**Background**

Hobby pilots and flying clubs who fly by camera view want the range of a wing but often have no runway. A distributor wants a small fixed-wing plane that takes off and lands vertically, sold ready to fly except for the buyer's own camera and video transmitter.

**Goals**

- Carry 0.3 kg of payload.
- Weigh 2.1 kg ready to fly, with battery and without payload.
- With payload, hover for 15 minutes, or cover 30 km at 65 km/h on one charge.
- Hold its position and airspeed without the pilot, using satellite position, compass and air data.
- Withstand a 3 g pull-up at full load.
- Go from its case to ready without tools.
- Cost no more than €400 ex works, battery included.

**Constraints**

- 4,000 aircraft a year.
- The transport case is 1,200 mm long inside. Each wing, with all that stays on it, must lie in a compartment of 700 × 400 mm.
- Buyers own chargers for six-cell lithium packs, 25.2 V when full.
- Video transmitters have M2 hole squares of 20 and 25.5 mm; cameras are 19 mm wide. They need 12 V and up to 1 A.
- The radio's aerial has the usual 1/4-36 thread (SMA).
- It flies in dry weather, in air up to 35 °C, and lands on short grass at up to 1 m/s.
- Worn or broken motors, propellers and electronics must be replaceable by the owner.

---

**What hover and cruise ask for**

The mass aim is 2.1 kg plus 0.3 kg of payload. Bought parts alone come to about 1.57 kg, 880 g of it battery, foam shells add about 0.47 kg, and fittings, trays, boards and leads nearly 0.4 kg. I therefore size for an estimated 2.41 kg empty and 2.71 kg at take-off, a weight of 26.6 N.

Each of four rotors carries 6.7 N. With 203 mm propellers the ideal power is 61 W each, 243 W in all. At 45% overall efficiency that is 540 W, or 25 A at 21.6 V. A 10 Ah pack used to 80% lasts 19 minutes.

At 65 km/h, 30 km takes 28 minutes, so rotors alone can't do it. With a lift-to-drag ratio of 6, the wing needs 26.6 / 6 × 18 m/s = 80 W, or 160 W from the pack. That takes 75 Wh of the 173 usable.

**Separate lift and thrust**

Tilting rotors would save a motor, but each tilt needs a bearing and a drive, and a jam near the ground loses the aircraft. A tail-sitter turns the camera through 90 degrees. I choose four fixed lift rotors and a pusher, which keeps the nose free for camera and air probe. All five motors are the same 2212 type, which helps the cost.

The rotors stand on two booms under the wing, 394 mm apart and 499 mm lengthwise. The front disc ends about 90 mm ahead of the wing and the rear disc starts 27 mm behind it. Propellers of 254 mm would hover on less power, but the rear disc would come within 2 mm of the trailing edge, and longer booms would fill the case.

At 55% rotor efficiency and about 10,700 rpm, a hovering motor gives 111 W / 1,123 rad/s = 0.10 N m, against 0.13 rated. At 20 A and 21 V a rotor should reach about 13 N, nearly twice its share.

**Wing area and spars**

Wings and body give about 0.19 m². At 65 km/h the lift coefficient is 26.6 / (199 Pa × 0.19) = 0.70, which leaves room below the stall for a flat-bottomed section 27 mm thick at the root.

At 3 g each wing lifts about 35 N, centred 0.24 m outside the spar sleeve: 8.4 N m. A 10 × 8 mm carbon tube has a section modulus of 58 mm³, so alone it sees 145 MPa; the 12 mm sleeve that joins both wings' spars sees 99. Both are modest for carbon tube, which bears at least 500 MPa along its fibres. A 6 mm rear spar holds the twist.

**Foam shells that stay light**

Laminated carbon skins would be lighter, but the hand work at 4,000 a year doesn't fit €400. Moulded bead foam needs tools that this volume pays for. At 150 g/l, two solid wings would weigh about 430 g, so I make fuselage, hatches and wings hollow. The fuselage is two halves with 3.3 mm skins on frames. Each wing is an upper shell on foam ribs, closed from below by two flush skins of 3.2 mm. The rooms between skins and ribs open toward their mould half and have draft.

Hard points are injection moulded: ASA or PA6 for ribs and servo covers, glass-filled PA6 for motor mounts, boom saddles and the tail collar. Trays are laser-cut plywood, and spars and booms are bought carbon tube and rod.

**Packing without tools**

A wing with its front arm straight is 532 mm deep and doesn't fit the 400 mm compartment. The arm therefore folds 90 degrees outward, which leaves 356 mm by 597 mm with the propellers turned spanwise. Removing the arm would need a power plug in the boom.

The pivot stands upright, so thrust can't fold the arm. A sleeve on an M18 × 1.5 thread closes over the joint, and an O-ring keeps it from shaking loose. At 13 N the joint carries 13 × 0.174 = 2.3 N m. The sleeve, 22 outside and 18.1 inside, sees 4 MPa, and the 14 × 12 mm booms at most 17 MPa, where the rear one leaves its socket. Fork, tongue and sleeve are machined from 6061 aluminium, because threads and a pressed pin are used at every outing.

Each wing slides on by its two spars. A grooved pin snaps behind a sprung slider, and a flush button frees it. The main spar enters its sleeve 10 mm before the rear one, so the hand aligns one at a time. The wing's plug mates in the same movement. Each tail panel pushes in with its 4 mm rod and snaps home; a peg set differently left and right prevents swapping.

**Control surfaces**

A V-tail needs two panels and two servos where a normal tail needs three panels. At cruise, full dynamic pressure on an aileron gives 199 Pa × 0.245 × 0.036 × 0.018 m = 0.03 N m about its hinge. A 9 g servo rated at 0.07 N m gives 0.07 × 16.6 / 13 = 0.09 N m near neutral, through a 13 mm arm and a 16.6 mm horn. The smaller ruddervators use the same linkage.

**Power, heat and leads**

Five motors at 20 A take 100 A for seconds. The pack gives 120 A, and the XT90 plug carries 90 A, or 120 A for 10 s. Each wing has a 40 A branch for its two motors. The four servos have their own 5 V converter, since stalled together they take 2.8 A.

The lift controllers sit on aluminium covers in the wing's underside, which cool them. Three leads run inside each boom, with slack at the fold. The pusher's controller lies ahead of the boards, in the air from the side inlets and far from the compass. Hatches close with bolts, because magnets would disturb the compass.

**Balance**

The pack lies in the nose, opposite the pusher. The estimated centre of mass is at 384 mm from the probe's tip, against 382.5 for the middle of the rotors. Payload on the hatch's plate, near 200 mm, moves it to about 364, and each front rotor then carries 7.1 N.

**Building and repairing it**

Each boom is assembled with its fork, mounts, leads and spars, then glued into the wing from below; skins and fairing close it. Trays, boards, probe and tail frame go into the right fuselage half, and the left half is glued on. The tail collar and the pusher follow, then on each side the lock, the tail socket, the tail panel and the wing.

The owner reaches both boards through the top hatch, where every lead unplugs or unscrews. The pusher comes off with its firewall by two screws. Radio, receiver, pusher's controller and airspeed sensor each lie on two strips of removable tape, 16 × 5 mm and 1 mm thick, because glue would hold them for life. Trays and spars are glued in for life.

**Check against the brief**

- Payload 0.3 kg: to be tested; the estimated rotor thrust allows it.
- Mass 2.1 kg: missed, at an estimated 2.4 kg. Lighter foam is the way down, but to save 0.31 kg of its 0.47 it must go from 150 to 51 g/l, and 10 g/l lower for every 30 g that the landing legs add. Whether beads so light still fill 3.3 mm skins, and whether such thin shells still bear 3 g, is to be tested.
- Hover 15 minutes: 19 worked out, to be tested.
- 30 km at 65 km/h: the energy suffices on paper, to be tested.
- Holding position and airspeed: the sensors are fitted; to be tested.
- 3 g: the spars hold on paper; glue joints and foam are to be tested.
- No tools: met, by button, snap catch, hand-turned sleeve and latch knobs.
- Case: met, with a length of 1,050 mm and wings of 597 × 356 mm.
- 25.2 V pack: met, with six cells in series at 4.2 V when full.
- Camera, transmitter and aerial: met for the fixings and the 12 V, 1 A supply. The owner cuts the camera's window in the hatch; reaching the screws above the glued-in plate is to be tested. A camera as high as its 19 mm width doesn't fit inside yet: the plate leaves about 14 mm up to the hatch's skin and 17 mm down to the pack, so it must be moved or cut out there.
- Air at 35 °C: to be tested, above all the wing controllers in a long hover.
- Landing at 1 m/s: missed. The pusher's disc reaches 55 mm below the feet, so a blade that stops upright touches first. That comes from an 8-inch propeller on a low thrust line. Parked, the aircraft leans on a wing tip, because its two feet are narrow. Wide-set legs must replace both feet and reach below the disc by more than the height of the grass; their stance and strength are to be worked out, and they add mass and drag.
- Owner repairs: met for propellers. Motors unscrew from their mounts, but room for the plugs in their leads is to be tested. Both boards unscrew through the top hatch, but tilting them, 70 and 56 mm wide, out of a 50 mm opening that the rear spar's sleeve crosses, and reaching the radio, the pusher's controller and the airspeed sensor from the battery bay, are to be tested. Removable tape holds these three and the receiver; peeling them off in the narrow fuselage is to be tested too. Missed for the lift controllers, servos and GPS module, which are glued in under glued covers: screws must hold the covers and the servos instead, so that controllers and GPS module come off with their covers, and the screws' seats in the foam are to be worked out.
- €400 and 4,000 a year: not costed; parts, moulds and assembly must be priced before release. Foam shells, one motor type and bought tubes serve the price.

The model that follows doesn't have the lighter foam, the room for a 19 mm high camera, the wide-set legs or the screwed covers and servos yet. It can't be released before they are drawn and the tests are passed.

design.py (build123d, millimetres) builds the pieces and their assembly, and ends with product, the parts list, where each made piece names the folder of its shop programs. Its other words: bodies: what moves as one, the first standing still; joins: how the copies of a body hold; joints: a tree, each at 0 in the pose drawn; stops: copies that meet at the end of a range; loops: pins that close a linkage; springs: their two ends; cables: drawn only; order: each copy with the way it comes from, and how far; show: about six seconds of the product at work; yearly: how many are made in a year; spec: the ratings, loads, sizes and flows of such a product; drives: what moves each axis; tools: tool points with their payload; balances: it walks, flies, swims or balances. Part 1 of 4:

FILE: design.py
"""XFly a foam quadplane with four lift rotors, a pusher, ailerons, a V-tail and folding front arms."""
import math
from functools import cache
from itertools import accumulate

from build123d import *

# x runs aft from the probe's tip. Paired pieces are drawn for the left side (-y).
LENGTH, SPAN = 1050, 1200
LEFT, RIGHT = 1, -1
SIDES = (LEFT, RIGHT)
HAND = {LEFT: "left", RIGHT: "right"}
ON_FLOOR = (Align.CENTER, Align.CENTER, Align.MIN)
DRAFT, WEB_DRAFT, SHUT_DRAFT = 1.5, 0.5, 3.5  # of pockets, of the foam's webs, and of windows where a mould's halves shut on each other
FOAM_WALL = 3.3  # skins and webs of fuselage, hatches and wings
PLY = 2  # the sheet of trays, plates and keepers
SEAM = 0.3  # play round hatches and covers
EDGE = 3  # trailing edges
VESTIGE = 0.6  # room for what is left of a gate
LEAD_IN = 0.6  # chamfers on spars, sleeves and sockets

# Fuselage frames: x, half width, keel, chine, crown, fullness
FUSELAGE = [(39, 3, 49.5, 51, 52.5, 0.42), (44, 9, 45, 51, 57, 0.43), (54, 17, 37, 51, 67, 0.46), (72, 28, 27, 51, 81, 0.5),
            (101, 40, 20, 51, 97, 0.53), (140, 51, 15, 51, 110, 0.57), (190, 59, 12, 51, 120, 0.6), (250, 62, 12, 51, 123, 0.62),
            (340, 62, 13, 51, 122, 0.66), (430, 60, 14, 50, 118, 0.68), (520, 54, 16, 49, 112, 0.66), (620, 47, 18, 48, 104, 0.62),
            (720, 40, 20, 47, 97, 0.62), (820, 34, 22, 46, 89, 0.62), (900, 28, 23, 46, 79, 0.62), (950, 24, 24, 46, 70, 0.62),
            (972, 21, 26, 46, 66, 0.62)]
CABIN = [(84, 19, 35, 51, 63, 0.55), (110, 33, 27, 51, 67, 0.57), (140, 43, 23, 51, 69, 0.6), (190, 50, 21, 51, 80, 0.6),
         (260, 54, 20, 51, 99, 0.63), (340, 55, 20, 51, 100, 0.68), (430, 53, 21, 50, 96, 0.7), (520, 47, 23, 49, 95, 0.7),
         (620, 40, 29.5, 48, 90, 0.67), (720, 33, 30.5, 47, 82, 0.66), (820, 27, 31, 46, 70, 0.64), (880, 21, 31, 46, 59, 0.62),
         (980, 14, 33, 46, 58, 0.6)]  # the clear room inside the frames
SHELL_X0, SHELL_X1 = 78, 950  # between nose block and tail block the fuselage is a skin on frames
FRAMES, TRAY_RIBS = (311, 465, 559, 637, 720, 800), (168, 212, 232, 268, 290)  # three for the avionics plate, three for the stiffeners; five under the pack
PADS = {"battery tongue": (70, 124, 74, 130), "airspeed sensor": (107, 137, 0, 27), "inlet": (184, 259, 26, 44, 41), "foot": (204, 296, 0, 21.5),
        "battery keeper": (285, 300, 108.5, 130), "avionics plate": (310, 560, 37, 40.5), "outlet": (342, 403, 28, 39, 44),
        "top latch": (326, 392, 107, 130), "top tongue and GPS": (538, 632, 96, 130),
        "fin": (828, 960, 0, 31.5), "yoke": (898, 918, 45, 130)}  # foam left standing for each: x0, x1, z0, z1, and where it ends short of the centre line
HATCH_DOME = [(143, 22, 70, 72, 102, 0.6), (170, 29, 70, 72, 109, 0.68), (200, 30, 70, 72, 114, 0.76), (240, 30, 70, 72, 116, 0.8), (259, 30, 70, 72, 116, 0.8)]
HATCH_ROOM, HATCH_RIBS, HATCH_SPINE = (122, 285), (147, 182, 232), 14  # the battery hatch is a shell; its ribs carry the video plate, its spine tongue and latch
TOP_HATCH_ROOM = (424, 527, -21, 21)  # the avionics hatch is hollow between antenna and tongue
TAIL_END = FUSELAGE[-1][0]
BATTERY_SEAM = [(85, 110), (119, 79), (137, 79), (268, 97), (291, 108), (292, 135)]
BAY_X0, BAY_X1, BAY_HALF = 137, 290, 36
SCALLOP_X, SCALLOP_L, SCALLOP_HALF = 217.5, 30, 49  # room for finger and thumb beside the pack
RAIL_X0, RAIL_X1, RAIL_W, RAIL_H = 180, 262, 5, 6  # the battery hatch's lips in the bay
TOP_HATCH_X0, TOP_HATCH_X1, TOP_HATCH_HALF = 374, 554, 25
LEDGE, LEDGE_Z0, LEDGE_Z1 = 4, 110, 100
LEDGE_GAP = (390, 542)  # over the boards' screws and sockets
INLET_X0, INLET_X1, INLET_Z, INLET_HALF = 188, 255, 35, 5
OUTLET_X0, OUTLET_X1, OUTLET_Z, OUTLET_W = 346, 399, 35, 2.5
STIFFENER_D, STIFFENER_L = 3, 336  # both run through to the tail collar
STIFFENERS = [Location((634, 0, 97), (0, 95.9, 0)), Location((632, 0, 29.7), (0, 90, 0))]
FOAM_KEYS, FOAM_KEY = [(66, 44), (335, 114), (840, 25)], (10, 4, 4)  # they locate the halves on each other
TAB_L, TAB_TIP, TAB_ROOT = 45, 14, 18  # a hatch's tongue: length and half widths
BATTERY_TAB, TOP_TAB = Location((95, 0, 79.3)), Location((575, 0, 98.2), (0, 0, 180))  # at their tips
BATTERY_HEEL, BATTERY_TILT, TOP_HEEL, TOP_TILT = Location((100, 0, 96.5)), 25, Location((TOP_HATCH_X1, 0, 109.5)), 12  # each hatch tilts about its heel, then pulls out
HATCH_PULL = 350  # clear of the aircraft
LATCH_L, LATCH_W, LATCH_H, LATCH_NOSE, BOLT_D, BOLT_DROP, BOLT_THROW = 26, 8, 10, 14, 3, 6, 4.5
BATTERY_LATCH, TOP_LATCH = Location((276, 0, 123)), Location((358, 0, 121.5))  # at the knobs
KEEPER_W, KEEPER_H, KEEPER_GAP = 14, 9, 2.3
PROBE_Z, PROBE_D, PROBE_L = 70, 4, 78
HOLDER = [(4, 38), (4.5, 48), (9.5, 58), (10, 72)]  # radius, x
FOOT = [(14, 250, 62, 20), (0, 260.5, 19, 12)]  # z, middle, length, width
FIN = [(26, 904, 101, 11), (0, 910, 74, 7)]
SKID_WALL, SKID_RIM = 1.2, 2
FOOT_EASE, FOOT_NOSE = 5, 222  # this far from the centre line the foot's pocket has drafted ends, and a blunt front edge
FOOT_FLANGE, FOOT_BLOCK = (84, 36), (200, 293)  # it spreads a landing over a pad of foam, whose ribs reach up to the tray
GPS_COVER = Location((607, 0, 103), (0, 4.5, 0))
GPS_COVER_L, GPS_COVER_W, GPS_COVER_H, COVER_WALL = 42, 25, 3.5, 1.2
ANTENNA_X, ANTENNA_Z, ANTENNA_H, ANTENNA_D = 407.5, 119, 91.5, 9
ANTENNA_PLATE_D, SMA_D = 24, 6.35  # SMA bulkhead thread 1/4-36

# Wing stations: y, leading edge, trailing edge, underside, thickness
WING = [(62, 305, 505, 89, 27), (215, 326, 503, 89, 27), (380, 348, 501, 91.5, 24.5), (500, 365, 499, 94, 19.5),
        (540, 379, 498, 95, 15.5), (572, 418, 497, 97.5, 11), (592, 457, 496, 100.5, 6.5), (SPAN / 2, 480, 496, 102, 3.5)]
CLARK_Y = [(1, 0), (0.85, 0.34), (0.7, 0.62), (0.5, 0.9), (0.3, 1), (0.15, 0.91), (0.05, 0.675), (0.0125, 0.465), (0, 0.3),
           (0.0125, 0.165), (0.05, 0.08), (0.12, 0.025), (0.22, 0)]
ROOT, WING_Z = WING[0][0], WING[0][3]
RIB, RIB_GAP = 2.5, 0.2
RIB_WINDOWS = [(321, 99.5, 15, 14), (351.5, 102, 10, 21), (378, 102.5, 9, 22), (421.5, 100.5, 8, 18), (453, 96, 28, 8)]  # x, z, length, height
STUB = ROOT - 2 * RIB - RIB_GAP
SHOULDER = [(STUB, *WING[0][1:]), (48, 303, 511, 88, 28.2), (36, 299, 527, 86, 30.5), (16, 297, 560, 83, 34)]
SPAR_Z, SPAR_IN = 101, (3, 13)  # the main spar finds its sleeve first
MAIN_SPAR, REAR_SPAR = (365, 10, 330), (432, 6, 520)  # x, diameter, outer end
SPARS = (MAIN_SPAR, REAR_SPAR)
PLUG_X, PLUG_Z, PLUG_W, PLUG_H, PLUG_BACK = 400, 100.5, 28, 10, 10
CONTACTS = [(-9, 0, 3.5), (9, 0, 3.5), (-2.7, -1.4, 1), (2.7, -1.4, 1), (0, 0, 1), (-2.7, 1.4, 1), (2.7, 1.4, 1)]  # x, y, diameter
WING_BAY_X0, WING_BAY_X1, WING_BAY_Z = 378, 422, 107
BAY_COVER_X, BAY_COVER_Y, BAY_COVER_L, BAY_COVER_W, BAY_COVER_T, BAY_COVER_R, BAY_COVER_LAP = 400, 124, 52, 72, 0.6, 4, 4
BAY_VENT, BAY_VENTS = (14, 3), [(x, side * y) for x in (-9, 9) for y in (18, 23.5, 29) for side in SIDES]
SKIN_T, SKIN_LEDGE = 3.2, 2.5  # the lower skins close the hollow wing, and lie flush in a rebate
SKIN_FRONT = [(315, ROOT - 3), (335, 215), (356, 380), (372, 500), (388, 540), (411, 560)]  # x, y
SKIN_BACK = [(460, 560), (460, 279), (486, 279), (488, ROOT - 3)]  # x, y
WING_WEBS = (124, 265, 326, 380, 450, 514)  # foam ribs, which carry the spars; two more stand beside the boom
SPAR_BED = (300, 374, MAIN_SPAR[2] - 20, MAIN_SPAR[2])  # foam from the nose round the main spar's end: x0, x1, y0, y1
SPAR_SEAT = 1.2  # a tongue on the outer skin cradles that end this deep
SERVO_BED = (378, 412, 371, 389.5)  # foam round the aileron's servo: x0, x1, y0, y1
GRIP, GRIP_L, GRIP_W = Location((335.5, -76, 111.2), (1.5, -11, 0)), 19, 28  # flush in the root, where the hand holds the wing
DENT, DENT_Z, DENT_FLOOR = (351, -84), 113.5, (12, 5)  # for the thumb that pulls the wing off
LOCK_X, LOCK_Z, LOCK_TRAVEL = 338, 102, 2
LOCK_PIN_D, LOCK_NECK_D, LOCK_STUD_D, LOCK_STUD_L = 6, 3, 3, 6.5
LOCK_RELIEF, LOCK_RELIEF_D, LOCK_TIP_D = 1.5, 2.3, 2
LOCK_NECK, LOCK_HEAD, LOCK_TIP = (2.5, 6.1), 7.8, 11.5  # from the pin's shoulder
SLIDER_T, SLIDER_W, SLIDER_UP, SLIDER_DOWN, SLIDER_NECK, LOCK_WALL = 3, 11, 6.5, 5, 6, 1.5
BUTTON_L, BUTTON_W, BUTTON_Z, BUTTON_T = 18, 7, 10.1, 1.5  # flush with the shoulder
SPRING_D, SPRING_WIRE, SPRING_FITTED, SPRING_FREE, SPRING_COILS = 2.8, 0.35, 6.5, 8.5, 8  # it lets go at 3.8 N
SPRING_FOOT = (LOCK_X, SLIDER_T / 2 + 0.1 - STUB, LOCK_Z - SLIDER_DOWN - SPRING_FITTED)

# V-tail stations: distance along the panel, leading edge, trailing edge, thickness
TAIL = [(44, 815, 968, 15.5), (120, 834, 974, 12), (195, 856, 979, 10.5), (224, 874, 981, 9), (248, 905, 982, 7),
        (261, 941, 983, 5), (268, 971, 983, 3)]
NACA = [(1, 0), (0.8, 0.43), (0.55, 0.82), (0.3, 1), (0.12, 0.83), (0.03, 0.47)]
TAIL_ANGLE, TAIL_Z = 35, 51
TAIL_FRAME = Location((0, 0, TAIL_Z), (-TAIL_ANGLE, 0, 0))
TAIL_ROOT = TAIL[0][0]
TAIL_STUB = TAIL_ROOT - 2 * RIB - RIB_GAP
TAIL_DECK, TAIL_DECK_Z, TAIL_DECK_EDGE = (795, 970, 46), 55, 42
TAIL_SPAR_X, TAIL_SPAR_D, TAIL_SPAR_ENDS, TAIL_SLEEVE_D, TAIL_SLEEVE_L = 908, 4, (8, 205), 7.4, 33
TAIL_SPAR_BORE = TAIL_SPAR_D + 0.1
TAIL_DATUM = Pos(TAIL_SPAR_X, -TAIL_SPAR_ENDS[1], 0)  # a panel's origin is its spar's tip, toward which the foam shrinks
YOKE_T, YOKE_END, YOKE_ARM, YOKE_FOOT, YOKE_TOP = 12, 22, 6.5, (14, -4), (5, 22)  # it joins the two sleeves and the upper stiffener
YOKE_BORE, YOKE_DEPTH = 7.2, 17
TAIL_PLUG_X, TAIL_PLUG_W, TAIL_PLUG_H, TAIL_PLUG_HOLE = 878, 8, 3, 9
CATCH_X, CATCH_T, CATCH_W, CATCH_BARB, TUNNEL_L, TUNNEL_WALL = 856, 1.5, 5, 1.3, 11, 1.2
TAIL_PEG_X, TAIL_PEG_D = {LEFT: 838, RIGHT: 830}, 4  # it takes the panel's twist, and keeps a panel out of the wrong socket
TAIL_WINDOWS = [(866, 9, 10.5), (893, 16, 10), (928, 26, 6)]  # x, length, height, in rib and socket
FINGER_L, FINGER_W, FINGER_FLOOR = 22, 16, -3  # a finger's room at the catch, in the panel's top

# Control surfaces: each frame lies on the hinge line, at the horn
AILERON = Location((465, -400, 97.6), (-1, 0, 0))
RUDDERVATOR = Location((941, -98, 0), (0, 0, 4))  # in the tail panel's frame
AILERON_SPAN, RUDDERVATOR_SPAN = (-130, 115), (-190, 48)
AILERON_HINGES, RUDDERVATOR_HINGES = (-110, -14, 95), (-132, -50, 30)
AILERON_THROW, RUDDERVATOR_THROW = (-22, 28), (-28, 20)  # up, down
HINGE_BACK, HINGE_NOSE, HINGE_BEVEL, HINGE_PIN_D, HINGE_PIN_L, HINGE_NOTCH = 1.6, 0.4, 25, 2, 10, 2.5
PUSHROD_L, PUSHROD_D, ARM_R, SERVO_DROP = 66, 1.6, 13, 3.6
HORN_R, HORN_T, HORN_FOOT, HORN_HOLE = ARM_R + SERVO_DROP, 2, (5, 22), 1.6
CLEVIS_L, CLEVIS_BARREL, CLEVIS_GRIP = 16, 7, 5
ROD_END, ROD_THREAD, ROD_PITCH = PUSHROD_L - CLEVIS_L + CLEVIS_GRIP, 8, 0.35  # thread M1.6: turning the clevis sets the neutral, and the horn then locks it
ROD_BEND, ROD_STEP, ROD_TAIL = 1.6, 5.6, 4  # the Z-bend in the servo arm
SERVO_Y = ROD_STEP / 2  # the arm stands beside the pushrod
SERVO_L, SERVO_W, SERVO_EARS, SERVO_AXIS, SERVO_UP, SERVO_DOWN, SERVO_ARM_Z = 22.8, 12.2, 32.3, 6.1, 6.8, 15.9, 14.25
BLISTER_L, BLISTER_W, BLISTER_H, BLISTER_Y, BLISTER_SEAT, BLISTER_WALL = 60, 47, 6.6, 15, 4.5, 1.1

# Booms, folding joints and rotors
BOOM_Y, BOOM_Z, BOOM_D, BOOM_BORE = 197, 86.5, 14, 12
FRONT_X, REAR_X, MOTOR_Z = 133, 632, 92
MOUNT_D, MOUNT_H, MOUNT_PLATE, MOUNT_SKIRT, MOUNT_SOCKET_D, MOUNT_STOP, MOUNT_END = 33, 12, 3, 1.7, 17.4, 22, 46
KEY_W, KEY_L, KEY_R, KEY_PIN_L = 2.5, 3, 5.75, 14  # keys in the sockets and slots in the tubes keep every motor and pivot upright
FOLD_X, FOLD_OFFSET, FOLD_PIN_D, FOLD_PIN_L, FOLD_ANGLE = 313, 4.4, 3, 12, 90
FORK_EYE, TONGUE_EYE, KEY_EYE = FOLD_PIN_D - 0.02, FOLD_PIN_D + 0.05, KEY_W - 0.02  # the pivot is pressed into the fork, the key pin into the tongue
FOLD_D, FOLD_PITCH, GLUE_GAP = 18, 1.5, 0.1  # thread M18 x 1.5, greased
TONGUE_X0, TONGUE_X1, TONGUE_SOCKET = 268, 307, 28
BLADE_D, BLADE_IN, BLADE_ROUNDS = 16, -1, (5, 4)  # the blade fills only the slot's outer half; folded, the leads lie round its inner knuckle
FORK_SPIGOT, FORK_SLOT, FORK_BORE, FORK_DRILLED = 22, 7.1, 12, 8
FORK_FLOOR = BLADE_D / 2 - FOLD_OFFSET  # aft of the pivot: the folded blade stops on it
BLADE_END, DRILL_POINT = FORK_FLOOR - 0.2, math.tan(math.radians(31))
WASHER_D, WASHER_T, WASHER_GAP = 7, 0.5, 0.6  # a spring washer beside the blade, 1 high when free, holds the arm where it is left
BLADE_FLANKS = (0.05 - FORK_SLOT / 2, FORK_SLOT / 2 - WASHER_GAP)
CHEEK_STEP, CHEEK_FLAT, CHEEK_FLAT_R, CHEEK_CHAMFER = (3.4, 1.6), 2.6, 2, 0.5  # a step for the shoulder's swing, flats to press the pin flush with
WAY_D, WAY_SINK, WAY_BREAK, WAY_ARC, TONGUE_WAY, FORK_WAY = 6, 7, 0.4, 200, -3.5, -1.4  # the leads' holes, with chamfered mouths
SLEEVE_X0, SLEEVE_X1, SLEEVE_D, SLEEVE_THREAD, SLEEVE_BORE = 288, 322, 22, 18.5, 18.1
RING_X, RING_BORE, RING_CORD, GROOVE_D, GROOVE_W = 319, 15.5, 1.5, 15.6, 2  # an O-ring keeps the sleeve from shaking loose
SLEEVE_TURNS = (SLEEVE_X1 - TONGUE_X1) / FOLD_PITCH * 360  # degrees, until it clears the joint
SADDLE_X0, SADDLE_X1, SADDLE_D, SADDLE_SOCKET, SADDLE_TOP, SADDLE_LEADS = 324, 470, 17, 28, 14, 10
SADDLE_WALL, SADDLE_GATE_X = 1.4, 397
SADDLE_EYE, SADDLE_EYE_LEAN = 2.5, 30  # the rim of each eye round a spar, and the lean of its flanks
SADDLE_NOTCHES = [(385.5, 392.5), (401, 414.5)]  # the leads cross its cheeks there
FAIRING = [(SADDLE_X0, 14, 72.5), (430, 14, 72.5), (475, 13, 73.5), (503, 10.5, 76)]  # x, half width, keel
MOTOR_D, MOTOR_H, MOTOR_BASE, STATOR_D, STATOR_H, MOTOR_SHAFT = 30, 22, 3.5, 22, 12, 4  # size 2212
MOTOR_HOLES = [(r * math.cos(math.radians(a)), r * math.sin(math.radians(a))) for r, a in ((8, 45), (9.5, 135), (8, 225), (9.5, 315))]  # 16 x 19, M3
PROP_D, LIFT_PITCH, PUSHER_PITCH, PROP_SCREWS, PROP_HUB, PROP_HUB_D = 203, 102, 127, 12, 5, 19
SLOTS, POLES, STATOR_Z, BEARING_D, BEARING_W, BEARING_Z = 12, 14, 5, 8, 3, (1.5, 14)  # bearings MR84
MOTOR_SPEED = 900 * 25.2 * 6  # degrees a second
PROP_HOLES = [(-PROP_SCREWS / 2, 0), (PROP_SCREWS / 2, 0)]
BLADE = [(8, 8), (18, 15), (32, 21), (50, 22), (70, 19), (88, 16), (98, 13), (PROP_D / 2, 11)]  # radius, chord
ROTORS = {"front left": (FRONT_X, LEFT, 55, -1), "front right": (FRONT_X, RIGHT, 24, 1),
          "rear left": (REAR_X, LEFT, -38, 1), "rear right": (REAR_X, RIGHT, 12, -1)}  # x, side, blade angle, sense
PUSHER_X, PUSHER_Z, PUSHER_ANGLE, ADAPTER_H, SPINNER_D = 980, 46, 22, 6, 13
FIREWALL_T, FIREWALL_FLANGE, FIREWALL_HOLES = 3, 1.5, 11.5
COLLAR_TAPER, COLLAR_LIP, COLLAR_STEP, COLLAR_BORE = 2.5, 16, 3.1, 4.3  # the tail collar, measured in from the last frame
SLOT_FLOOR, SLOT_BACK = 14.6, (2.8, 6)  # the stiffeners' slots, and the ribs that close them inside the collar
GATE_Y, GATE_WELL_D = 17.6, 1.8  # the collar's gate, and the wells in the firewall's flange that clear it
LUG_R, LUG_W, LUG_END, LUG_SCREW_D, LUG_SCREW_L, LUG_SCREW_HEAD = 9, 5, 10.5, 2, 10, 4.5
PUSHER_HUB, SPINNER_STUD, STUD_END = 8, 5, 24
PUSHER = Plane((PUSHER_X, 0, PUSHER_Z), (0, 0, -1), (1, 0, 0)).location

# Trays and electrics
PACK_X, PACK, CELL_R = 214, (146, 66, 45), 10  # 6S2P of 21700 cells, with strips, insulators and sleeve
TRAY, TRAY_Z = [(165, 39), (240, 43), (292, 43)], 30  # x, half width
TRAY_BAR, TRAY_WINDOW = 9, 54
STRAPS, STRAP_W, STRAP_T = (185, 250), 16, 1.2
DECK = [(308, 54.5), (430, 53), (562, 44.5)]  # x, half width
DECK_WINDOWS = [(320, 347, 95), (357, 375, 94), (391, 455, 90), (481, 531, 79)]  # x0, x1, width; the bars between them carry posts and modules
DECK_Z, BOARD_T, BOARD_CORNER, BOARD_HOLE = 40, 1.6, 3, 3.2
POST_M, POST_PITCH, POST_H, POST_STUD, POST_AF, POST_DEPTH = 3, 0.5, 6, 6, 5.5, 4.5
DECK_TOP = DECK_Z + PLY
BOARD_Z = DECK_TOP + POST_H
POWER_X, POWER_BOARD, POWER_HOLES = 423, (90, 70), (80, 36)  # both boards lie under the hatch, and every lead unplugs or unscrews from them
CONTROL_X, CONTROL_BOARD, CONTROL_HOLES = 506, (70, 56), (62, 44)
XT60, XT90 = (8.2, 15.6, 15, 8, 7.2, 4.5), (10.4, 21, 20, 12, 11, 6)  # thickness, width, socket's and plug's length, pitch, pin hole
BULKHEAD_X0, BULKHEAD_X1, BULKHEAD_Z, XT90_Z = 285, 309, 78.5, 88  # it holds the XT90, which faces the battery bay
TERMINAL, TERMINAL_PITCH, TERMINAL_HOLE, TERMINAL_M, TERMINAL_CLEAR = (10, 10, 6), 4.435, 1.85, 5, 5.3
TERMINAL_PINS = [(x * TERMINAL_PITCH, y * TERMINAL_PITCH) for x in (-1, 0, 1) for y in (-1, 0, 1) if x or y]
EYELET_W, EYELET_T, EYELET_L, EYELET_BARREL, EYELET_CRIMP = 9.5, 1.7, 23, 5.5, 8  # ring terminal, 6 mm2
TERMINALS = {"plus": (-32, -7.5), "minus": (-32, 7.5)}
FEEDS = {"left wing": (22, -12.5), "right wing": (22, 12.5), "pusher": (22, 0)}
POWER_PORTS = {"controller": (40.5, -6.5), "servos": (39.5, 7.5)}
CONTROL_PORTS = {"power": (-30, -9.5), "servos": (-30, 4.5), "pusher": (-30, 13.5), "radio": (-19.5, -18.5), "left wing": (-7, -18.5), "video": (6, -18.5),
                 "left tail": (19, -18.5), "airspeed": (-19.5, 18.5), "right wing": (-7, 18.5), "gps": (6, 18.5), "right tail": (19, 18.5), "receiver": (30, 9), "usb": (29, -8)}
MODULE_X, MODULE_Y, RECEIVER_X = 334, 25, 551  # radio on the left, pusher's controller on the right: in the cooling air, and far from the compass
AIRSPEED_X, AIRSPEED_Z = 122, 24.5
TAPE = (5, 16, 1)  # two strips of removable tape lie under each module, so that the owner can change it
MODULE_Z = DECK_TOP + TAPE[2]
VIDEO_PLATE, VIDEO_Z = [(144, 18), (180, 29), (235, 29)], 96  # x, half width
VIDEO_WINDOWS = [(173, 0, 12, 34), (200, 0, 14, 44), (224, 4, 12, 34)]  # x, y, length, width
CAMERA_X, TRANSMITTER_X, VIDEO_SOCKET_AT, VIDEO_SOCKET = 155, 200, (228, -20), (8, 10, 5)
LIFT_ESC, PUSHER_ESC, RADIO, RECEIVER, AIRSPEED, GPS = (13, 28, 6), (44, 22, 9), (36, 22, 8), (14, 20, 4), (20, 16, 10), (22, 20, 7)
LIFT_ESCS, ESC_TOP = [(389, -BAY_COVER_Y), (411, -BAY_COVER_Y)], WING_Z + BAY_COVER_T + LIFT_ESC[2]


def sided(side, place):
    """A place on the left, or its mirror image on the right."""
    plane = Plane(place)
    return Plane(*((v.X, v.Y * side, v.Z) for v in (plane.origin, plane.x_dir, plane.z_dir))).location


def facing(origin, x_dir, z_dir):
    return Plane(origin, x_dir, z_dir).location


def corners(size):
    return [(x * size[0] / 2, y * size[1] / 2) for x in (-1, 1) for y in (-1, 1)]


def oblong(u0, u1, v0, v1):
    return [(u0, v0), (u1, v0), (u1, v1), (u0, v1)]


def both_sides(edge):
    """The outline that has those half widths along x."""
    return [*((x, -y) for x, y in edge), *edge[::-1]]


def prism(plane, outline, depth, draft=DRAFT, radius=0):
    """A drafted extrusion of a polygon: the steel that forms a pocket."""
    with BuildPart() as steel:
        with BuildSketch(plane) as sketch:
            with BuildLine():
                Polyline(outline, close=True)
            make_face()
            if radius:
                fillet(sketch.vertices(), radius)
        extrude(amount=depth, dir=plane.z_dir, taper=draft)
    return steel.part


def peg(plane, diameter, depth):
    with BuildPart() as pin:
        with BuildSketch(plane):
            Circle(diameter / 2)
        extrude(amount=depth)
    return pin.part


def channel(plane, diameter, drop, length, draft=DRAFT):
    """A round-topped groove along the plane's normal, which opens downward with draft."""
    r, flare = diameter / 2, drop * math.tan(math.radians(draft))
    with BuildPart() as groove:
        with BuildSketch(plane):
            with BuildLine():
                ThreePointArc((-r, 0), (0, r), (r, 0))
                Polyline((r, 0), (r + flare, -drop), (-r - flare, -drop), (-r, 0))
            make_face()
        extrude(amount=length, dir=plane.z_dir)
    return groove.part


def faired(rows, count):
    """Stations at even steps, on curves that pass through the given ones without overshoot."""
    steps = [math.hypot(b[0] - a[0], max(abs(v - u) for u, v in zip(a[1:], b[1:]))) for a, b in zip(rows, rows[1:])]
    rates = [[(v - u) / h for u, v in zip(a, b)] for a, b, h in zip(rows, rows[1:], steps)]
    slopes = [rates[0], *([2 * p * q / (p + q) if p * q > 0 else 0 for p, q in zip(a, b)] for a, b in zip(rates, rates[1:])), rates[-1]]
    out = []
    for i in range(count):
        s, k = i * sum(steps) / (count - 1), 0
        while k < len(steps) - 1 and s > steps[k]:
            s, k = s - steps[k], k + 1
        t, h = s / steps[k], steps[k]
        out.append([(1 + 2 * t) * (1 - t) ** 2 * a + t * (1 - t) ** 2 * h * p + t * t * (3 - 2 * t) * b + t * t * (t - 1) * h * q
                    for a, b, p, q in zip(rows[k], rows[k + 1], slopes[k], slopes[k + 1])])
    return out


def chine_lean(full):
    return 0.12 + max(0.62 - full, 0) * 1.5


def frame(x, width, keel, chine, crown, full, sides=(-1, 1)):
    """A fuselage section: back and belly lean in from the chine, most at the nose. One side gives half of it."""
    lean = chine_lean(full)
    edges = [Edge.make_bezier((x, side * width, chine), (x, side * width * (1 - lean), chine + full * (z - chine)),
                              (x, side * width * full, z), (x, 0, z)) for side in sides for z in (crown, keel)]
    if len(sides) == 1:
        edges.append(Edge.make_line((x, 0, keel), (x, 0, crown)))
    return Face(Wire(edges))


def foil_spline(points, foil, slender):
    return Edge.make_spline(points, parameters=[0, *accumulate(math.hypot(b[0] - a[0], (b[1] - a[1]) * slender) ** 0.5 for a, b in zip(foil, foil[1:]))])


def wing_section(y, nose, tail, z, thick):
    """A flat-bottomed Clark Y section."""
    front = CLARK_Y.index(min(CLARK_Y))
    points = [Vector(nose + (tail - nose) * u, -y, z + thick * v + EDGE * u * u * (k < front)) for k, (u, v) in enumerate(CLARK_Y)]
    return Face(Wire([foil_spline(points, CLARK_Y, 0.11), Edge.make_line(points[-1], (tail, -y, z)), Edge.make_line((tail, -y, z), points[0])]))


def tail_section(s, nose, tail, thick, edge=EDGE):
    """A symmetric section."""
    foil = [*NACA, (0, 0), *((u, -v) for u, v in NACA[::-1])]
    points = [Vector(nose + (tail - nose) * u, -s, thick / 2 * v + math.copysign(edge / 2 * u * u, len(NACA) - k)) for k, (u, v) in enumerate(foil)]
    return Face(Wire([foil_spline(points, foil, 0.04), Edge.make_line(points[-1], points[0])]))


def lofted(sections, ruled=False):
    with BuildPart() as skin:
        loft(sections, ruled=ruled)
    return skin.part


def stadium(z, middle, length, width):
    with BuildSketch(Plane.XY.offset(z)) as outline:
        with Locations((middle, 0)):
            RectangleRounded(length, width, width * 0.4)
    return outline.sketch.face()


def skid_outside(top, sole):
    return [stadium(top[0] + SKID_RIM, *top[1:]), stadium(*top), stadium(*sole)]


def ceiling(piece, z):
    """The edges round the face that closes a hollow at that height."""
    return piece.faces().filter_by_position(Axis.Z, z - 0.01, z + 0.01).sort_by(SortBy.AREA)[-1].outer_wire().edges()


def mirrored(piece):
    with BuildPart() as other:
        add(mirror(piece, Plane.XZ, mode=Mode.PRIVATE))
    return other.part


# ---------------------------------------------------------------- fuselage
def across(y):
    """Side view at that distance left of the centre line, looking outward."""
    return Plane.XZ.offset(y)


def tail_port(x, s=TAIL_STUB):
    """On the tail's root face, looking into the fuselage."""
    return TAIL_FRAME * facing((x, -s, 0), (1, 0, 0), (0, 1, 0))


def keeper_place(latch):
    return latch * facing((LATCH_NOSE + KEEPER_GAP, 0, -BOLT_DROP), (0, 0, 1), (1, 0, 0))


def end_ring(z, less):
    """The last frame, made smaller, in the pusher's coordinates."""
    _, width, keel, chine, crown, full = FUSELAGE[-1]
    return Plane((0, 0, z), (0, 0, 1), (1, 0, 0)) * frame(0, width - less, keel - chine + less, 0, crown - chine - less, full)


def collar_outside(z):
    """The tail's outline at that height between the foam's end and the motor's seat."""
    return end_ring(z, COLLAR_TAPER * (1 + z / (PUSHER_X - TAIL_END)))


def latch_pocket(latch):
    x, _, z = latch.position
    return oblong(x + LATCH_NOSE - LATCH_L, x + LATCH_NOSE + KEEPER_GAP, z - LATCH_H, z + 8)


def battery_hatch_room(lift=0.0):
    """All above the hatch's seam. The seat falls off to both sides, for draft."""
    def side_view(y):
        fall = abs(y) * math.tan(math.radians(DRAFT))
        line = [(x + (fall - lift) * (x > BAY_X1), z - fall + lift) for x, z in BATTERY_SEAM]
        return Face(Wire.make_polygon([(x, y, z) for x, z in (*line, (BATTERY_SEAM[0][0], line[-1][1]))]))
    return lofted([side_view(y) for y in (-70, 0, 70)], ruled=True)


def yoke_outline():
    """Seen from the front, round the point where the tail's spars would meet."""
    ends = [Vector(YOKE_END, side * YOKE_ARM).rotate(Axis.Z, TAIL_ANGLE) for side in (-1, 1)]
    half = [YOKE_FOOT, *((end.X, end.Y) for end in ends), YOKE_TOP]
    return [*half, *((-y, z) for y, z in half[::-1])]


YOKE = facing((TAIL_SPAR_X - YOKE_T / 2, 0, TAIL_Z), (0, 1, 0), (1, 0, 0))


def foot_flange():
    z, middle = FOOT[0][:2]
    return lofted([stadium(z + SKID_RIM + up, middle, *FOOT_FLANGE) for up in (0, SKID_WALL)])


def foam_keys(side):
    """Pegs on the left half, or their sockets in the right one, before it is mirrored."""
    (length, height, depth), over = FOAM_KEY, GLUE_GAP * (side == RIGHT)
    return [prism(Plane((x, 0, z), (1, 0, 0), (0, side, 0)), oblong(-length / 2 - over, length / 2 + over, -height / 2 - over, height / 2 + over), depth + 3 * over, 8, 2)
            for x, z in FOAM_KEYS]


def ledge_outline(inset=0.0):
    x0, x1 = TOP_HATCH_X0 + inset, TOP_HATCH_X1 - inset
    return [(x0, LEDGE_Z0), (x0 + 12, LEDGE_Z0), (x1 - 24, LEDGE_Z1), (x1, LEDGE_Z1), (x1 + 1, 130), (x0 - 0.7, 130)]


@cache
def fuselage_skin():
    """The left half, with its wing shoulder and tail deck."""
    with BuildPart() as skin:
        loft([frame(*row, sides=(-1,)) for row in faired(FUSELAGE, 64)])
        loft([wing_section(*row) for row in faired(SHOULDER, 6)])
        loft([TAIL_FRAME * tail_section(TAIL_STUB, *TAIL[0][1:]), Pos(0, 0, TAIL_DECK_Z) * tail_section(0, *TAIL_DECK, TAIL_DECK_EDGE)])
    return skin.part


@cache
def fuselage_hull():
    return lofted([frame(*row) for row in faired(FUSELAGE, 64)])


@cache
def hull_room():
    """All that lies one wall inside the hull."""
    def inner(before, row, after):
        x, width, keel, chine, crown, full = row
        _, widens, rises, _, climbs, _ = ((b - a) / (after[0] - before[0]) for a, b in zip(before, after))
        sharp = 5 * (chine_lean(full) - chine_lean(1))  # toward the nose the chine grows sharper
        return frame(x, width - FOAM_WALL * math.hypot(1, widens, sharp), keel + FOAM_WALL * math.hypot(1, rises), chine, crown - FOAM_WALL * math.hypot(1, climbs), full)
    rows = faired(FUSELAGE, 64)
    return lofted([inner(*three) for three in zip(rows[::2], rows[1::2], rows[2::2])])


def web(x0, x1, z0, z1, inner=-1):
    """Foam that stands on the fuselage's left wall and reaches in to that distance from the centre line."""
    depth = 70 - inner
    over = depth * math.tan(math.radians(WEB_DRAFT))
    return prism(across(70).reverse(), oblong(x0 - over, x1 + over, -z1 - over, over - z0), depth, WEB_DRAFT)


def hanging_web(x0, x1, y0, y1, floor=WING_Z - 4):
    """Foam that hangs from the upper skin of a hatch or wing, down to that height. y counts to the left."""
    depth = 130 - floor
    over = depth * math.tan(math.radians(WEB_DRAFT))
    return prism(Plane.XY.offset(130).reverse(), oblong(x0 - over, x1 + over, y0 - over, y1 + over), depth, WEB_DRAFT)


def fuselage_bays():
    """The rooms between skin, frames and pads. They reach into the wing's shoulder."""
    _, nose, tail, z, thick = WING[0]
    half = FOAM_WALL / 2
    back = [(nose + (tail - nose) * u, z + thick * v + EDGE * u * u - FOAM_WALL) for u, v in CLARK_Y[1:7]]
    with BuildPart() as bays:
        add(hull_room())
        add(web(SHELL_X0, SHELL_X1, 0, 130), mode=Mode.INTERSECT)
        add(prism(across(0), [(back[-1][0], z + 2 * FOAM_WALL), (back[-2][0], z + FOAM_WALL), (back[0][0], z + FOAM_WALL), *back], STUB - FOAM_WALL, WEB_DRAFT))
        for foam in (battery_hatch_room(-FOAM_WALL - SEAM), *(web(*pad) for pad in PADS.values()), *(web(x - half, x + half, 0, 130) for x in FRAMES),
                     *(web(x - half, x + half, 0, TRAY_Z + PLY) for x in TRAY_RIBS),
                     web(BULKHEAD_X0, BAY_X1 + FOAM_WALL + 1, BULKHEAD_Z - 1, 130), web(BULKHEAD_X0, FRAMES[0], BULKHEAD_Z - 1, XT90_Z - XT90[0] / 2 + 1),  # the XT90's seat
                     web(LOCK_X - 13, LOCK_X + 13, WING_Z - 6, 130, STUB - LOCK_TIP - 2)):
            add(foam, mode=Mode.SUBTRACT)
    return bays.part


@cache
def fuselage_hollows():
    """What the mould's core forms, from the centre plane outward."""
    middle = across(0)
    keeper_x, _, keeper_z = keeper_place(BATTERY_LATCH).position
    flare, inlet_z = KEEPER_W / 2 * math.tan(math.radians(SHUT_DRAFT)), (INLET_Z - 1, INLET_Z + INLET_HALF - 1)
    (tab_x, _, tab_z), (top_tab_x, _, top_tab_z), (rod_x, _, rod_z) = BATTERY_TAB.position, TOP_TAB.position, STIFFENERS[1].position
    with BuildPart() as holder:
        with BuildSketch():
            with BuildLine():
                Polyline((HOLDER[0][1], 0), *((x, r + GLUE_GAP / 2) for r, x in HOLDER), (HOLDER[-1][1], 0), close=True)
            make_face()
        revolve(axis=Axis.X)
    with BuildPart() as cabin:
        loft([frame(*row) for row in faired(CABIN, 36)])
        add(prism(across(60).reverse(), oblong(BULKHEAD_X0 - 1, BULKHEAD_X1 + 6, -130, 1 - BULKHEAD_Z), 120, 1), mode=Mode.SUBTRACT)
        add(prism(across(60).reverse(), oblong(*FOOT_BLOCK, -TRAY_Z - 0.5, 0), 120, 0.2), mode=Mode.SUBTRACT)
    with BuildPart() as scallop:
        add(prism(middle, oblong(SCALLOP_X - SCALLOP_L / 2, SCALLOP_X + SCALLOP_L / 2, 52, 140), SCALLOP_HALF, SHUT_DRAFT, 6))
        split(bisect_by=Plane((0, -SCALLOP_HALF, TRAY_Z + PLY + PACK[2]), z_dir=(0, 5, -2)))
    return [
        *fuselage_bays().solids(),
        cabin.part,
        scallop.part,
        prism(middle, oblong(BAY_X1 - 2, BULKHEAD_X1 + 8, XT90_Z - (XT90[0] + GLUE_GAP) / 2, XT90_Z + (XT90[0] + GLUE_GAP) / 2), XT90[1] / 2, 0),
        prism(middle, oblong(BAY_X0, BAY_X1, TRAY_Z + 1, 140), BAY_HALF, SHUT_DRAFT),  # battery bay
        *(prism(Plane.XY.offset(z), [(edge[0][0] - 0.1, 0), *((x + 0.1 * (k - 1), -y - 0.1) for k, (x, y) in enumerate(edge)), (edge[-1][0] + 0.1, 0)], height, 0)
          for z, edge, height in ((TRAY_Z, TRAY, 10), (DECK_Z, DECK, PLY))),  # the tray's ledge, the plate's slot
        prism(middle, oblong(PLUG_X - 17.5, PLUG_X + 17.5, PLUG_Z - 7.4, PLUG_Z + 7.4), STUB + 2, 0.5),
        *(peg(middle.shift_origin((x, 0, SPAR_Z)), d + 2 + GLUE_GAP, STUB + 2) for x, d, _ in SPARS),
        prism(middle, oblong(keeper_x - 3, keeper_x + PLY + flare, keeper_z - KEEPER_H / 2 - flare, 130), KEEPER_W / 2, SHUT_DRAFT),
        prism(middle, oblong(keeper_x, keeper_x + PLY + 2, keeper_z - 2.5, 130), BOLT_D / 2 + 0.5, 0),
        prism(middle, oblong(tab_x - SEAM, tab_x + 12, tab_z - 1.5, tab_z + PLY + 0.1), TAB_ROOT + SEAM, 0),  # the hatches' tongues
        prism(middle, [(tab_x + 3, tab_z - 2), (tab_x + 27, tab_z - 2), (tab_x + 27, tab_z + 13), (tab_x + 3, tab_z + 1.7)], TAB_ROOT + SEAM + 0.2, SHUT_DRAFT),
        prism(middle, oblong(LEDGE_GAP[1], top_tab_x + 2, 80, top_tab_z + PLY + 0.2), TAB_ROOT + SEAM, 0.5),
        peg(Plane(STIFFENERS[0]), STIFFENER_D + GLUE_GAP, STIFFENER_L),
        prism(middle, oblong(rod_x - 0.1, rod_x + STIFFENER_L, rod_z - STIFFENER_D / 2, 40), (STIFFENER_D + GLUE_GAP) / 2, 0),
        prism(Plane(YOKE).offset(-GLUE_GAP / 2), yoke_outline(), YOKE_T + GLUE_GAP, 0),
        Pos(0, 0, PROBE_Z) * holder.part,
        prism(middle, oblong(HOLDER[-1][1] - 1, SHELL_X0 + 2, PROBE_Z - HOLDER[-1][0] - 1, PROBE_Z + 4.5), 7),  # pressure hoses, and the holder's gate
        prism(middle, oblong(AIRSPEED_X - 11, AIRSPEED_X + 11, AIRSPEED_Z - TAPE[2] - 0.1, AIRSPEED_Z + 14), 9, 0.5),
        *(lofted(skid_outside(*skid), ruled=True) for skid in (FOOT, FIN)),
        foot_flange(),
        prism(across(FOOT_EASE).reverse(), [*((x + length / 2, -z) for z, x, length, _ in FOOT), (FOOT_NOSE, 0), (FOOT_NOSE, -FOOT[0][0])], FOOT_EASE, -SHUT_DRAFT),
        PUSHER * lofted([end_ring(TAIL_END - PUSHER_X + z, COLLAR_STEP - GLUE_GAP) for z in (-COLLAR_LIP - 0.3, 2)]),
        prism(across(40), oblong(INLET_X1 - 9, INLET_X1 - 0.5, *inlet_z), 14.5, SHUT_DRAFT),
    ]


@cache
def fuselage_openings():
    """What the core forms in the back: hatch, latch and GPS. There it shuts on the cavity along the skin."""
    middle = across(0)
    return [
        prism(middle, ledge_outline(), TOP_HATCH_HALF, 0.5),
        prism(middle, oblong(TOP_HATCH_X0 + LEDGE, TOP_HATCH_X1 - LEDGE, 80, 120), TOP_HATCH_HALF - LEDGE),
        prism(middle, oblong(*LEDGE_GAP, 82, 115), TOP_HATCH_HALF - 0.1, 0.5),
        prism(middle, latch_pocket(TOP_LATCH), LATCH_W / 2, 0),
        prism(Plane(GPS_COVER), oblong(-GPS_COVER_L / 2 - 0.1, GPS_COVER_L / 2 + 0.1, -GPS_COVER_W / 2 - 0.1, GPS_COVER_W / 2 + 0.1), 8, 0, 6),
        prism(middle, oblong(GPS_COVER.position.X - 15, GPS_COVER.position.X + 15, 80, 108), GPS[1] / 2 + 0.5),
    ]


@cache
def fuselage_recesses():
    """What the mould's cavity forms, from outside."""
    inward = Plane((0, -STUB - 1, 0), (1, 0, 0), (0, 1, 0))  # its second axis points down
    half = SLIDER_W / 2 + 0.2 + LOCK_WALL + GLUE_GAP
    floor = WING_Z - 2.5  # the lock's pocket runs out under the shoulder
    with BuildPart() as inlet:
        add(prism(across(66).reverse(), [(INLET_X0, -INLET_Z + 2), (INLET_X0, -INLET_Z - 2), (INLET_X1, -INLET_Z - INLET_HALF - 0.5), (INLET_X1, -INLET_Z + INLET_HALF + 0.5)], 26))
        split(bisect_by=Plane((INLET_X0, -49, INLET_Z), z_dir=(-0.02, -0.85, -0.52)))
    return [
        battery_hatch_room(),
        inlet.part,
        prism(across(70).reverse(), oblong(OUTLET_X0, OUTLET_X1, -OUTLET_Z - OUTLET_W / 2 - 0.3, -OUTLET_Z + OUTLET_W / 2 + 0.3), 36, 0.5),
        prism(inward, oblong(LOCK_X - half, LOCK_X + half, -125, -floor), 1 + SLIDER_T + 0.2 + LOCK_WALL, 0),
        prism(inward, oblong(LOCK_X - BUTTON_L / 2 - 0.6, LOCK_X + BUTTON_L / 2 + 0.6, -125, -(LOCK_Z + BUTTON_Z - LOCK_TRAVEL - 0.6)), BUTTON_W + 1.6),
        peg(inward.shift_origin((LOCK_X, -STUB - 1, LOCK_Z)), LOCK_PIN_D + 1, LOCK_TIP),
    ]


TAIL_BORES = [(TAIL_SPAR_X, TAIL_SLEEVE_D + GLUE_GAP, TAIL_STUB - YOKE_END + 1), (TAIL_PLUG_X, TAIL_PLUG_HOLE, 34)]  # x, diameter, depth


@cache
def fuselage_half():
    with BuildPart() as shell:
        add(fuselage_skin())
        for pocket in (*fuselage_recesses(), *fuselage_hollows(), *fuselage_openings()):
            add(pocket, mode=Mode.SUBTRACT)
        for x, diameter, depth in TAIL_BORES:
            add(peg(Plane(tail_port(x)).offset(-1), diameter, depth + 1), mode=Mode.SUBTRACT)
    return shell.part


def keyed_half(side):
    with BuildPart() as shell:
        add(fuselage_half())
        add(foam_keys(side), mode=Mode.ADD if side == LEFT else Mode.SUBTRACT)
    return shell.part


def make_fuselage_left():
    return keyed_half(LEFT)


def make_fuselage_right():
    return mirrored(keyed_half(RIGHT))


def battery_hatch_blank():
    (x0, z0), (x1, z1) = BATTERY_SEAM[2:4]
    with BuildPart() as rails:
        with BuildSketch(Plane.XY.offset(z1 + 1)):
            with Locations(*(((RAIL_X0 + RAIL_X1) / 2, side * (BAY_HALF - SEAM - RAIL_W / 2)) for side in SIDES)):
                RectangleRounded(RAIL_X1 - RAIL_X0, RAIL_W, 2)
        extrude(amount=z0 - z1 - RAIL_H, taper=0.6)
        split(bisect_by=Plane((x0, 0, z0 - RAIL_H), z_dir=(z0 - z1, 0, x1 - x0)))
    with BuildPart() as hatch:
        add(fuselage_hull())
        add(battery_hatch_room(SEAM), mode=Mode.INTERSECT)
        add(rails.part)
    return hatch.part


def battery_hatch_hollows():
    (x0, y0), (x1, y1), (x2, y2) = VIDEO_PLATE
    floor, half, spine = 72, FOAM_WALL / 2, (-HATCH_SPINE / 2, HATCH_SPINE / 2)
    with BuildPart() as bays:
        add(hull_room())
        add(prism(Plane.XY.offset(floor), oblong(*HATCH_ROOM, -70, 70), 60, WEB_DRAFT), mode=Mode.INTERSECT)
        for foam in (*(hanging_web(x - half, x + half, -70, 70, floor) for x in HATCH_RIBS),
                     *(hanging_web(RAIL_X0 - 0.2, RAIL_X1 + 0.5, *sorted((side * (BAY_HALF - SEAM - RAIL_W - 0.2), side * BAY_HALF)), floor) for side in SIDES),
                     hanging_web(HATCH_ROOM[0] - 1, HATCH_RIBS[0], *spine, floor), hanging_web(latch_pocket(BATTERY_LATCH)[0][0] - FOAM_WALL, BAY_X1, *spine, floor)):
            add(foam, mode=Mode.SUBTRACT)
    return [*bays.solids(), lofted([frame(*row) for row in faired(HATCH_DOME, 10)]),
            prism(Plane.XY.offset(70), both_sides([(x0 - 0.4, y0 + 0.3), (x1, y1 + 0.3), (x2 + 0.4, y2 + 0.3)]), VIDEO_Z - 70, 0.5, 3),
            prism(Plane(BATTERY_TAB).offset(-2), both_sides([(0, TAB_TIP + 0.1), (TAB_L + 0.1, TAB_ROOT + 0.1)]), PLY + 2, 0.5)]


def battery_hatch_recesses():
    (x0, z0), (x1, _) = latch_pocket(BATTERY_LATCH)[:2]
    return [prism(Plane.XY.offset(z0), oblong(x0, x1 + 2, -LATCH_W / 2, LATCH_W / 2), 16, 0)]


def make_battery_hatch():
    with BuildPart() as hatch:
        add(battery_hatch_blank())
        add(battery_hatch_hollows() + battery_hatch_recesses(), mode=Mode.SUBTRACT)
    return hatch.part


def top_hatch_blank():
    half = TOP_HATCH_HALF - SEAM
    with BuildPart() as hatch:
        add(prism(Plane.XY.offset(LEDGE_Z1 - 1), oblong(TOP_HATCH_X0 + SEAM - 0.2, TOP_HATCH_X1 - SEAM, -half, half), 26, 1, 4))
        add(prism(across(-30), [(x, z + 0.2 * (z < 120)) for x, z in ledge_outline(-2)], 60, 0), mode=Mode.INTERSECT)
        add(fuselage_hull(), mode=Mode.INTERSECT)
    return hatch.part


def top_hatch_hollows():
    keeper_x, _, keeper_z = keeper_place(TOP_LATCH).position
    with BuildPart() as room:
        add(prism(Plane.XY.offset(LEDGE_Z1 - 1), oblong(*TOP_HATCH_ROOM), 26, radius=4))
        add(hull_room(), mode=Mode.INTERSECT)
    top = keeper_z + KEEPER_H / 2 + 1.6
    with BuildPart() as seat:  # the keeper's
        add(prism(Plane.XY.offset(top).reverse(), oblong(keeper_x - 0.2, keeper_x + PLY, -KEEPER_W / 2, KEEPER_W / 2), top - LEDGE_Z1, -SHUT_DRAFT))
        split(bisect_by=Plane.YZ.offset(keeper_x + PLY), keep=Keep.BOTTOM)
    return [room.part, seat.part, peg(Plane((ANTENNA_X, 0, LEDGE_Z1)), 12, ANTENNA_Z - PLY - LEDGE_Z1),
            prism(Plane.XY.offset(LEDGE_Z1), oblong(keeper_x, keeper_x + 6, -2.5, 2.5), keeper_z + 2 - LEDGE_Z1, 0)]


def top_hatch_recesses():
    return [peg(Plane((ANTENNA_X, 0, ANTENNA_Z - PLY)), ANTENNA_PLATE_D + GLUE_GAP, 8)]

def make_avionics_hatch():
    with BuildPart() as hatch:
        add(top_hatch_blank())
        add(top_hatch_hollows() + top_hatch_recesses(), mode=Mode.SUBTRACT)
    return hatch.part


def make_hatch_tongue():
    """Its tip is the origin. It reaches under the fuselage's foam, and the latch holds the hatch's other end."""
    with BuildPart() as tongue:
        with BuildSketch() as outline:
            Polygon(*both_sides([(0, TAB_TIP), (TAB_L, TAB_ROOT)]), align=None)
            fillet(outline.vertices(), 3)
        extrude(amount=PLY)
    return tongue.part


def make_skid(top, sole, flange=None):
    """A hollow runner, glued into the belly."""
    slope = [(a - b) / (top[0] - sole[0]) for a, b in zip(top, sole)]
    inside = lambda z: stadium(z, sole[1] + slope[1] * z, *(sole[k] + slope[k] * z - 2 * SKID_WALL * math.hypot(1, slope[k] / 2) for k in (2, 3)))
    with BuildPart() as skid:
        loft(skid_outside(top, sole), ruled=True)
        if flange:
            add(flange)
        loft([inside(top[0]), inside(SKID_WALL + 0.4)], mode=Mode.SUBTRACT)
        extrude(inside(top[0]), amount=SKID_RIM + SKID_WALL, dir=(0, 0, 1), taper=-1, mode=Mode.SUBTRACT)
    return skid.part


def make_belly_foot():
    return make_skid(*FOOT, foot_flange())


def make_ventral_fin():
    return make_skid(*FIN)


def make_probe_holder():
    """Along z, as far from the origin as from the probe's tip."""
    (_, nose), (_, neck), (r_cone, cone), (r_back, back) = HOLDER
    bore = (PROBE_D + GLUE_GAP) / 2
    with BuildPart() as holder:
        with BuildSketch(Plane.XZ):
            with BuildLine():
                Polyline((bore, nose), *HOLDER, (r_back - 1.8, back), (r_cone - 1.8, cone + 0.5), (bore + 1, neck + 1.5), (bore + 0.11, neck + 1.5), close=True)
            make_face()
        revolve(axis=Axis.Z)
    return holder.part


def make_gps_cover():
    with BuildPart() as cover:
        with BuildSketch():
            RectangleRounded(GPS_COVER_L, GPS_COVER_W, 6)
        extrude(amount=GPS_COVER_H, taper=12)
        fillet(cover.edges().group_by(Axis.Z)[-1], 1.2)
        with BuildSketch():
            RectangleRounded(GPS_COVER_L - 2 * COVER_WALL, GPS_COVER_W - 2 * COVER_WALL, 6 - COVER_WALL)
        extrude(amount=GPS_COVER_H - COVER_WALL, taper=12, mode=Mode.SUBTRACT)
        fillet(ceiling(cover, GPS_COVER_H - COVER_WALL), 0.4)
    return cover.part


def lug_screws():
    """The heads of the firewall's two screws, flush in the collar below and above."""
    depth, half_height = PUSHER_X - TAIL_END, FUSELAGE[-1][4] - FUSELAGE[-1][3]
    z = -(depth + FIREWALL_FLANGE) / 2
    head = Pos(half_height - COLLAR_TAPER * (1 + z / depth), 0, z) * Rot(0, 90 - math.degrees(math.atan(COLLAR_TAPER / depth)), 0)
    return [Rot(0, 0, turn) * head for turn in (0, 180)]


def stiffener_slots():
    """Where the two stiffeners end in the collar's lip."""
    start = TAIL_END - PUSHER_X - COLLAR_LIP - 1
    depth, half = STIFFENERS[1].position.X + STIFFENER_L + 0.4 - PUSHER_X - start, STIFFENER_D / 2 + 0.2
    return [prism(Plane.XY.offset(start), oblong(*sorted((side * SLOT_FLOOR, side * 20)), -half, half), depth, 0.6) for side in SIDES]


def collar_blank():
    depth = PUSHER_X - TAIL_END
    with BuildPart() as collar:
        loft([collar_outside(z) for z in (-depth, -FIREWALL_FLANGE)])
        loft([end_ring(-depth, COLLAR_STEP), end_ring(-depth - COLLAR_LIP, COLLAR_STEP + 0.2)])
        loft([end_ring(-depth - COLLAR_LIP, COLLAR_BORE + 0.3), end_ring(-depth, COLLAR_BORE + 0.1), end_ring(-FIREWALL_FLANGE, COLLAR_BORE)], ruled=True, mode=Mode.SUBTRACT)
        with BuildSketch(Plane.XY.offset(-depth - COLLAR_LIP)):
            with GridLocations(2 * SLOT_FLOOR, 0, 2, 1):
                Rectangle(*SLOT_BACK)
        extrude(amount=depth + COLLAR_LIP - LUG_END - 0.2, taper=0.6)
        add(stiffener_slots(), mode=Mode.SUBTRACT)
    return collar.part


def make_tail_collar():
    """Its lip is glued into the foam and onto both stiffeners. The firewall plugs in from behind, so that the motor can be changed."""
    with BuildPart() as collar:
        add(collar_blank())
        with Locations(*lug_screws()):
            CounterSinkHole(LUG_SCREW_D / 2 + 0.1, LUG_SCREW_HEAD / 2, LUG_SCREW_L, 90)
    return collar.part


def firewall_blank():
    def spigot(depth):
        return lofted([end_ring(-z, COLLAR_BORE + 0.1 + (z - FIREWALL_FLANGE) * 0.02) for z in (FIREWALL_FLANGE, depth)])
    with BuildPart() as lugs:
        with BuildSketch(Plane.XY.offset(-FIREWALL_T)):
            for side in SIDES:
                Polygon(*oblong(*sorted((side * LUG_R, side * 20)), -LUG_W / 2, LUG_W / 2), align=None)
        extrude(amount=FIREWALL_T - LUG_END, taper=1)
        add(spigot(LUG_END + 1), mode=Mode.INTERSECT)
    with BuildPart() as wall:
        loft([collar_outside(z) for z in (-FIREWALL_FLANGE, 0)])
        add(spigot(FIREWALL_T))
        add(lugs.part)
        with Locations(*MOTOR_HOLES):
            Hole(1.6)
        Hole(3.5)
        with GridLocations(0, 2 * FIREWALL_HOLES, 1, 2):  # motor leads on the right, cooling air on the left
            Hole(2.75)
        with BuildSketch(Plane.XY.offset(-FIREWALL_FLANGE)):
            with GridLocations(0, 2 * GATE_Y, 1, 2):
                Circle(GATE_WELL_D / 2)
        extrude(amount=VESTIGE, taper=5, mode=Mode.SUBTRACT)
    return wall.part


def make_firewall():
    """The motor's seat is z = 0. Its flange takes the thrust into the collar; two tapped lugs keep it there."""
    with BuildPart() as wall:
        add(firewall_blank())
        with Locations(*lug_screws()):
            Hole(LUG_SCREW_D / 2, LUG_SCREW_L + 3)
    return wall.part


def make_battery_tray():
    with BuildPart() as tray:
        with BuildSketch() as outline:
            Polygon(*both_sides(TRAY), align=None)
            fillet(outline.vertices(), 3)
            with Locations(*((x, side * (PACK[1] + STRAP_T) / 2) for x in STRAPS for side in SIDES)):
                RectangleRounded(STRAP_W + 0.2, 2.5, 0.5, mode=Mode.SUBTRACT)
            for x0, x1 in zip(TRAY_RIBS, TRAY_RIBS[1:]):  # a bar lies on each rib
                with Locations(((x0 + x1) / 2, 0)):
                    RectangleRounded(x1 - x0 - TRAY_BAR, TRAY_WINDOW, 4, mode=Mode.SUBTRACT)
        extrude(amount=PLY)
    return tray.part


POSTS = [[(x0 + x, y) for x, y in corners(holes)] for x0, holes in ((POWER_X, POWER_HOLES), (CONTROL_X, CONTROL_HOLES))]


def make_avionics_plate():
    with BuildPart() as plate:
        with BuildSketch() as outline:
            Polygon(*both_sides(DECK), align=None)
            fillet(outline.vertices(), 3)
            with Locations(*POSTS[0], *POSTS[1]):
                Circle(1.6, mode=Mode.SUBTRACT)
            for x0, x1, width in DECK_WINDOWS:
                with Locations(((x0 + x1) / 2, 0)):
                    RectangleRounded(x1 - x0, width, 6, mode=Mode.SUBTRACT)
        extrude(amount=PLY)
    return plate.part


def make_video_plate():
    with BuildPart() as plate:
        with BuildSketch() as outline:
            Polygon(*both_sides(VIDEO_PLATE), align=None)
            fillet(outline.vertices(), 3)
            with Locations((TRANSMITTER_X, 0)):  # video transmitter, 25.5 and 20 mm patterns
                with Locations(*corners((25.5, 25.5)), *corners((20, 20))):
                    Circle(1.1, mode=Mode.SUBTRACT)
            with Locations((CAMERA_X, 0)):  # bracket of a 19 mm camera, just behind the hatch's sloping front
                with GridLocations(0, 19, 1, 2):
                    SlotOverall(14, 2.2, mode=Mode.SUBTRACT)
            for x, y, length, width in VIDEO_WINDOWS:
                with Locations((x, y)):
                    RectangleRounded(length, width, 3, mode=Mode.SUBTRACT)
        extrude(amount=PLY)
    return plate.part


def make_keeper():
    with BuildPart() as keeper:
        with BuildSketch():
            RectangleRounded(KEEPER_H, KEEPER_W, 1)
            with Locations((-KEEPER_H / 2, 0)):  # the bolt's notch opens away from its pull
                SlotCenterToCenter(KEEPER_H, BOLT_D + 0.4, mode=Mode.SUBTRACT)
        extrude(amount=PLY)
    return keeper.part


def make_antenna_plate():
    with BuildPart() as plate:
        with BuildSketch():
            Circle(ANTENNA_PLATE_D / 2)
            Circle(SMA_D / 2 + 0.1, mode=Mode.SUBTRACT)
        extrude(amount=PLY)
    return plate.part


def make_board(size, holes):
    with BuildPart() as board:
        with BuildSketch():
            RectangleRounded(*size, BOARD_CORNER)
            with Locations(*corners(holes)):
                Circle(BOARD_HOLE / 2, mode=Mode.SUBTRACT)
        extrude(amount=BOARD_T)
    return board.part


def make_power_board():
    with BuildPart() as board:
        add(make_board(POWER_BOARD, POWER_HOLES))
        with Locations(*TERMINALS.values()):
            Hole(TERMINAL_CLEAR / 2)
            with Locations(*TERMINAL_PINS):
                Hole(TERMINAL_HOLE / 2)
        with Locations(*FEEDS.values()), GridLocations(XT60[4], 0, 2, 1):
            Hole(XT60[5] / 2)
    return board.part


def make_flight_controller():
    return make_board(CONTROL_BOARD, CONTROL_HOLES)


# ---------------------------------------------------------------- wing lock and root ribs
def make_root_rib(spar_over, pin_hole, plug_over):
    with BuildPart() as rib:
        extrude(wing_section(RIB / 2, *WING[0][1:]), amount=RIB, dir=(0, 1, 0))
        with BuildSketch(Plane.XZ):
            for x, diameter, _ in SPARS:
                with Locations((x, SPAR_Z)):
                    Circle((diameter + spar_over + GLUE_GAP) / 2)
            with Locations((LOCK_X, LOCK_Z)):
                Circle(pin_hole / 2)
            for x, z, length, height in RIB_WINDOWS:
                with Locations((x, z)):
                    RectangleRounded(length, height, 3.5)
            with Locations((PLUG_X, PLUG_Z)):
                RectangleRounded(PLUG_W + plug_over + GLUE_GAP, PLUG_H + plug_over + GLUE_GAP, 2)
        extrude(amount=RIB, both=True, mode=Mode.SUBTRACT)
    return rib.part


def make_wing_rib():
    return make_root_rib(0, LOCK_STUD_D + 0.2, 0)


def make_fuselage_rib():
    return make_root_rib(2, LOCK_PIN_D + 0.2, 2)
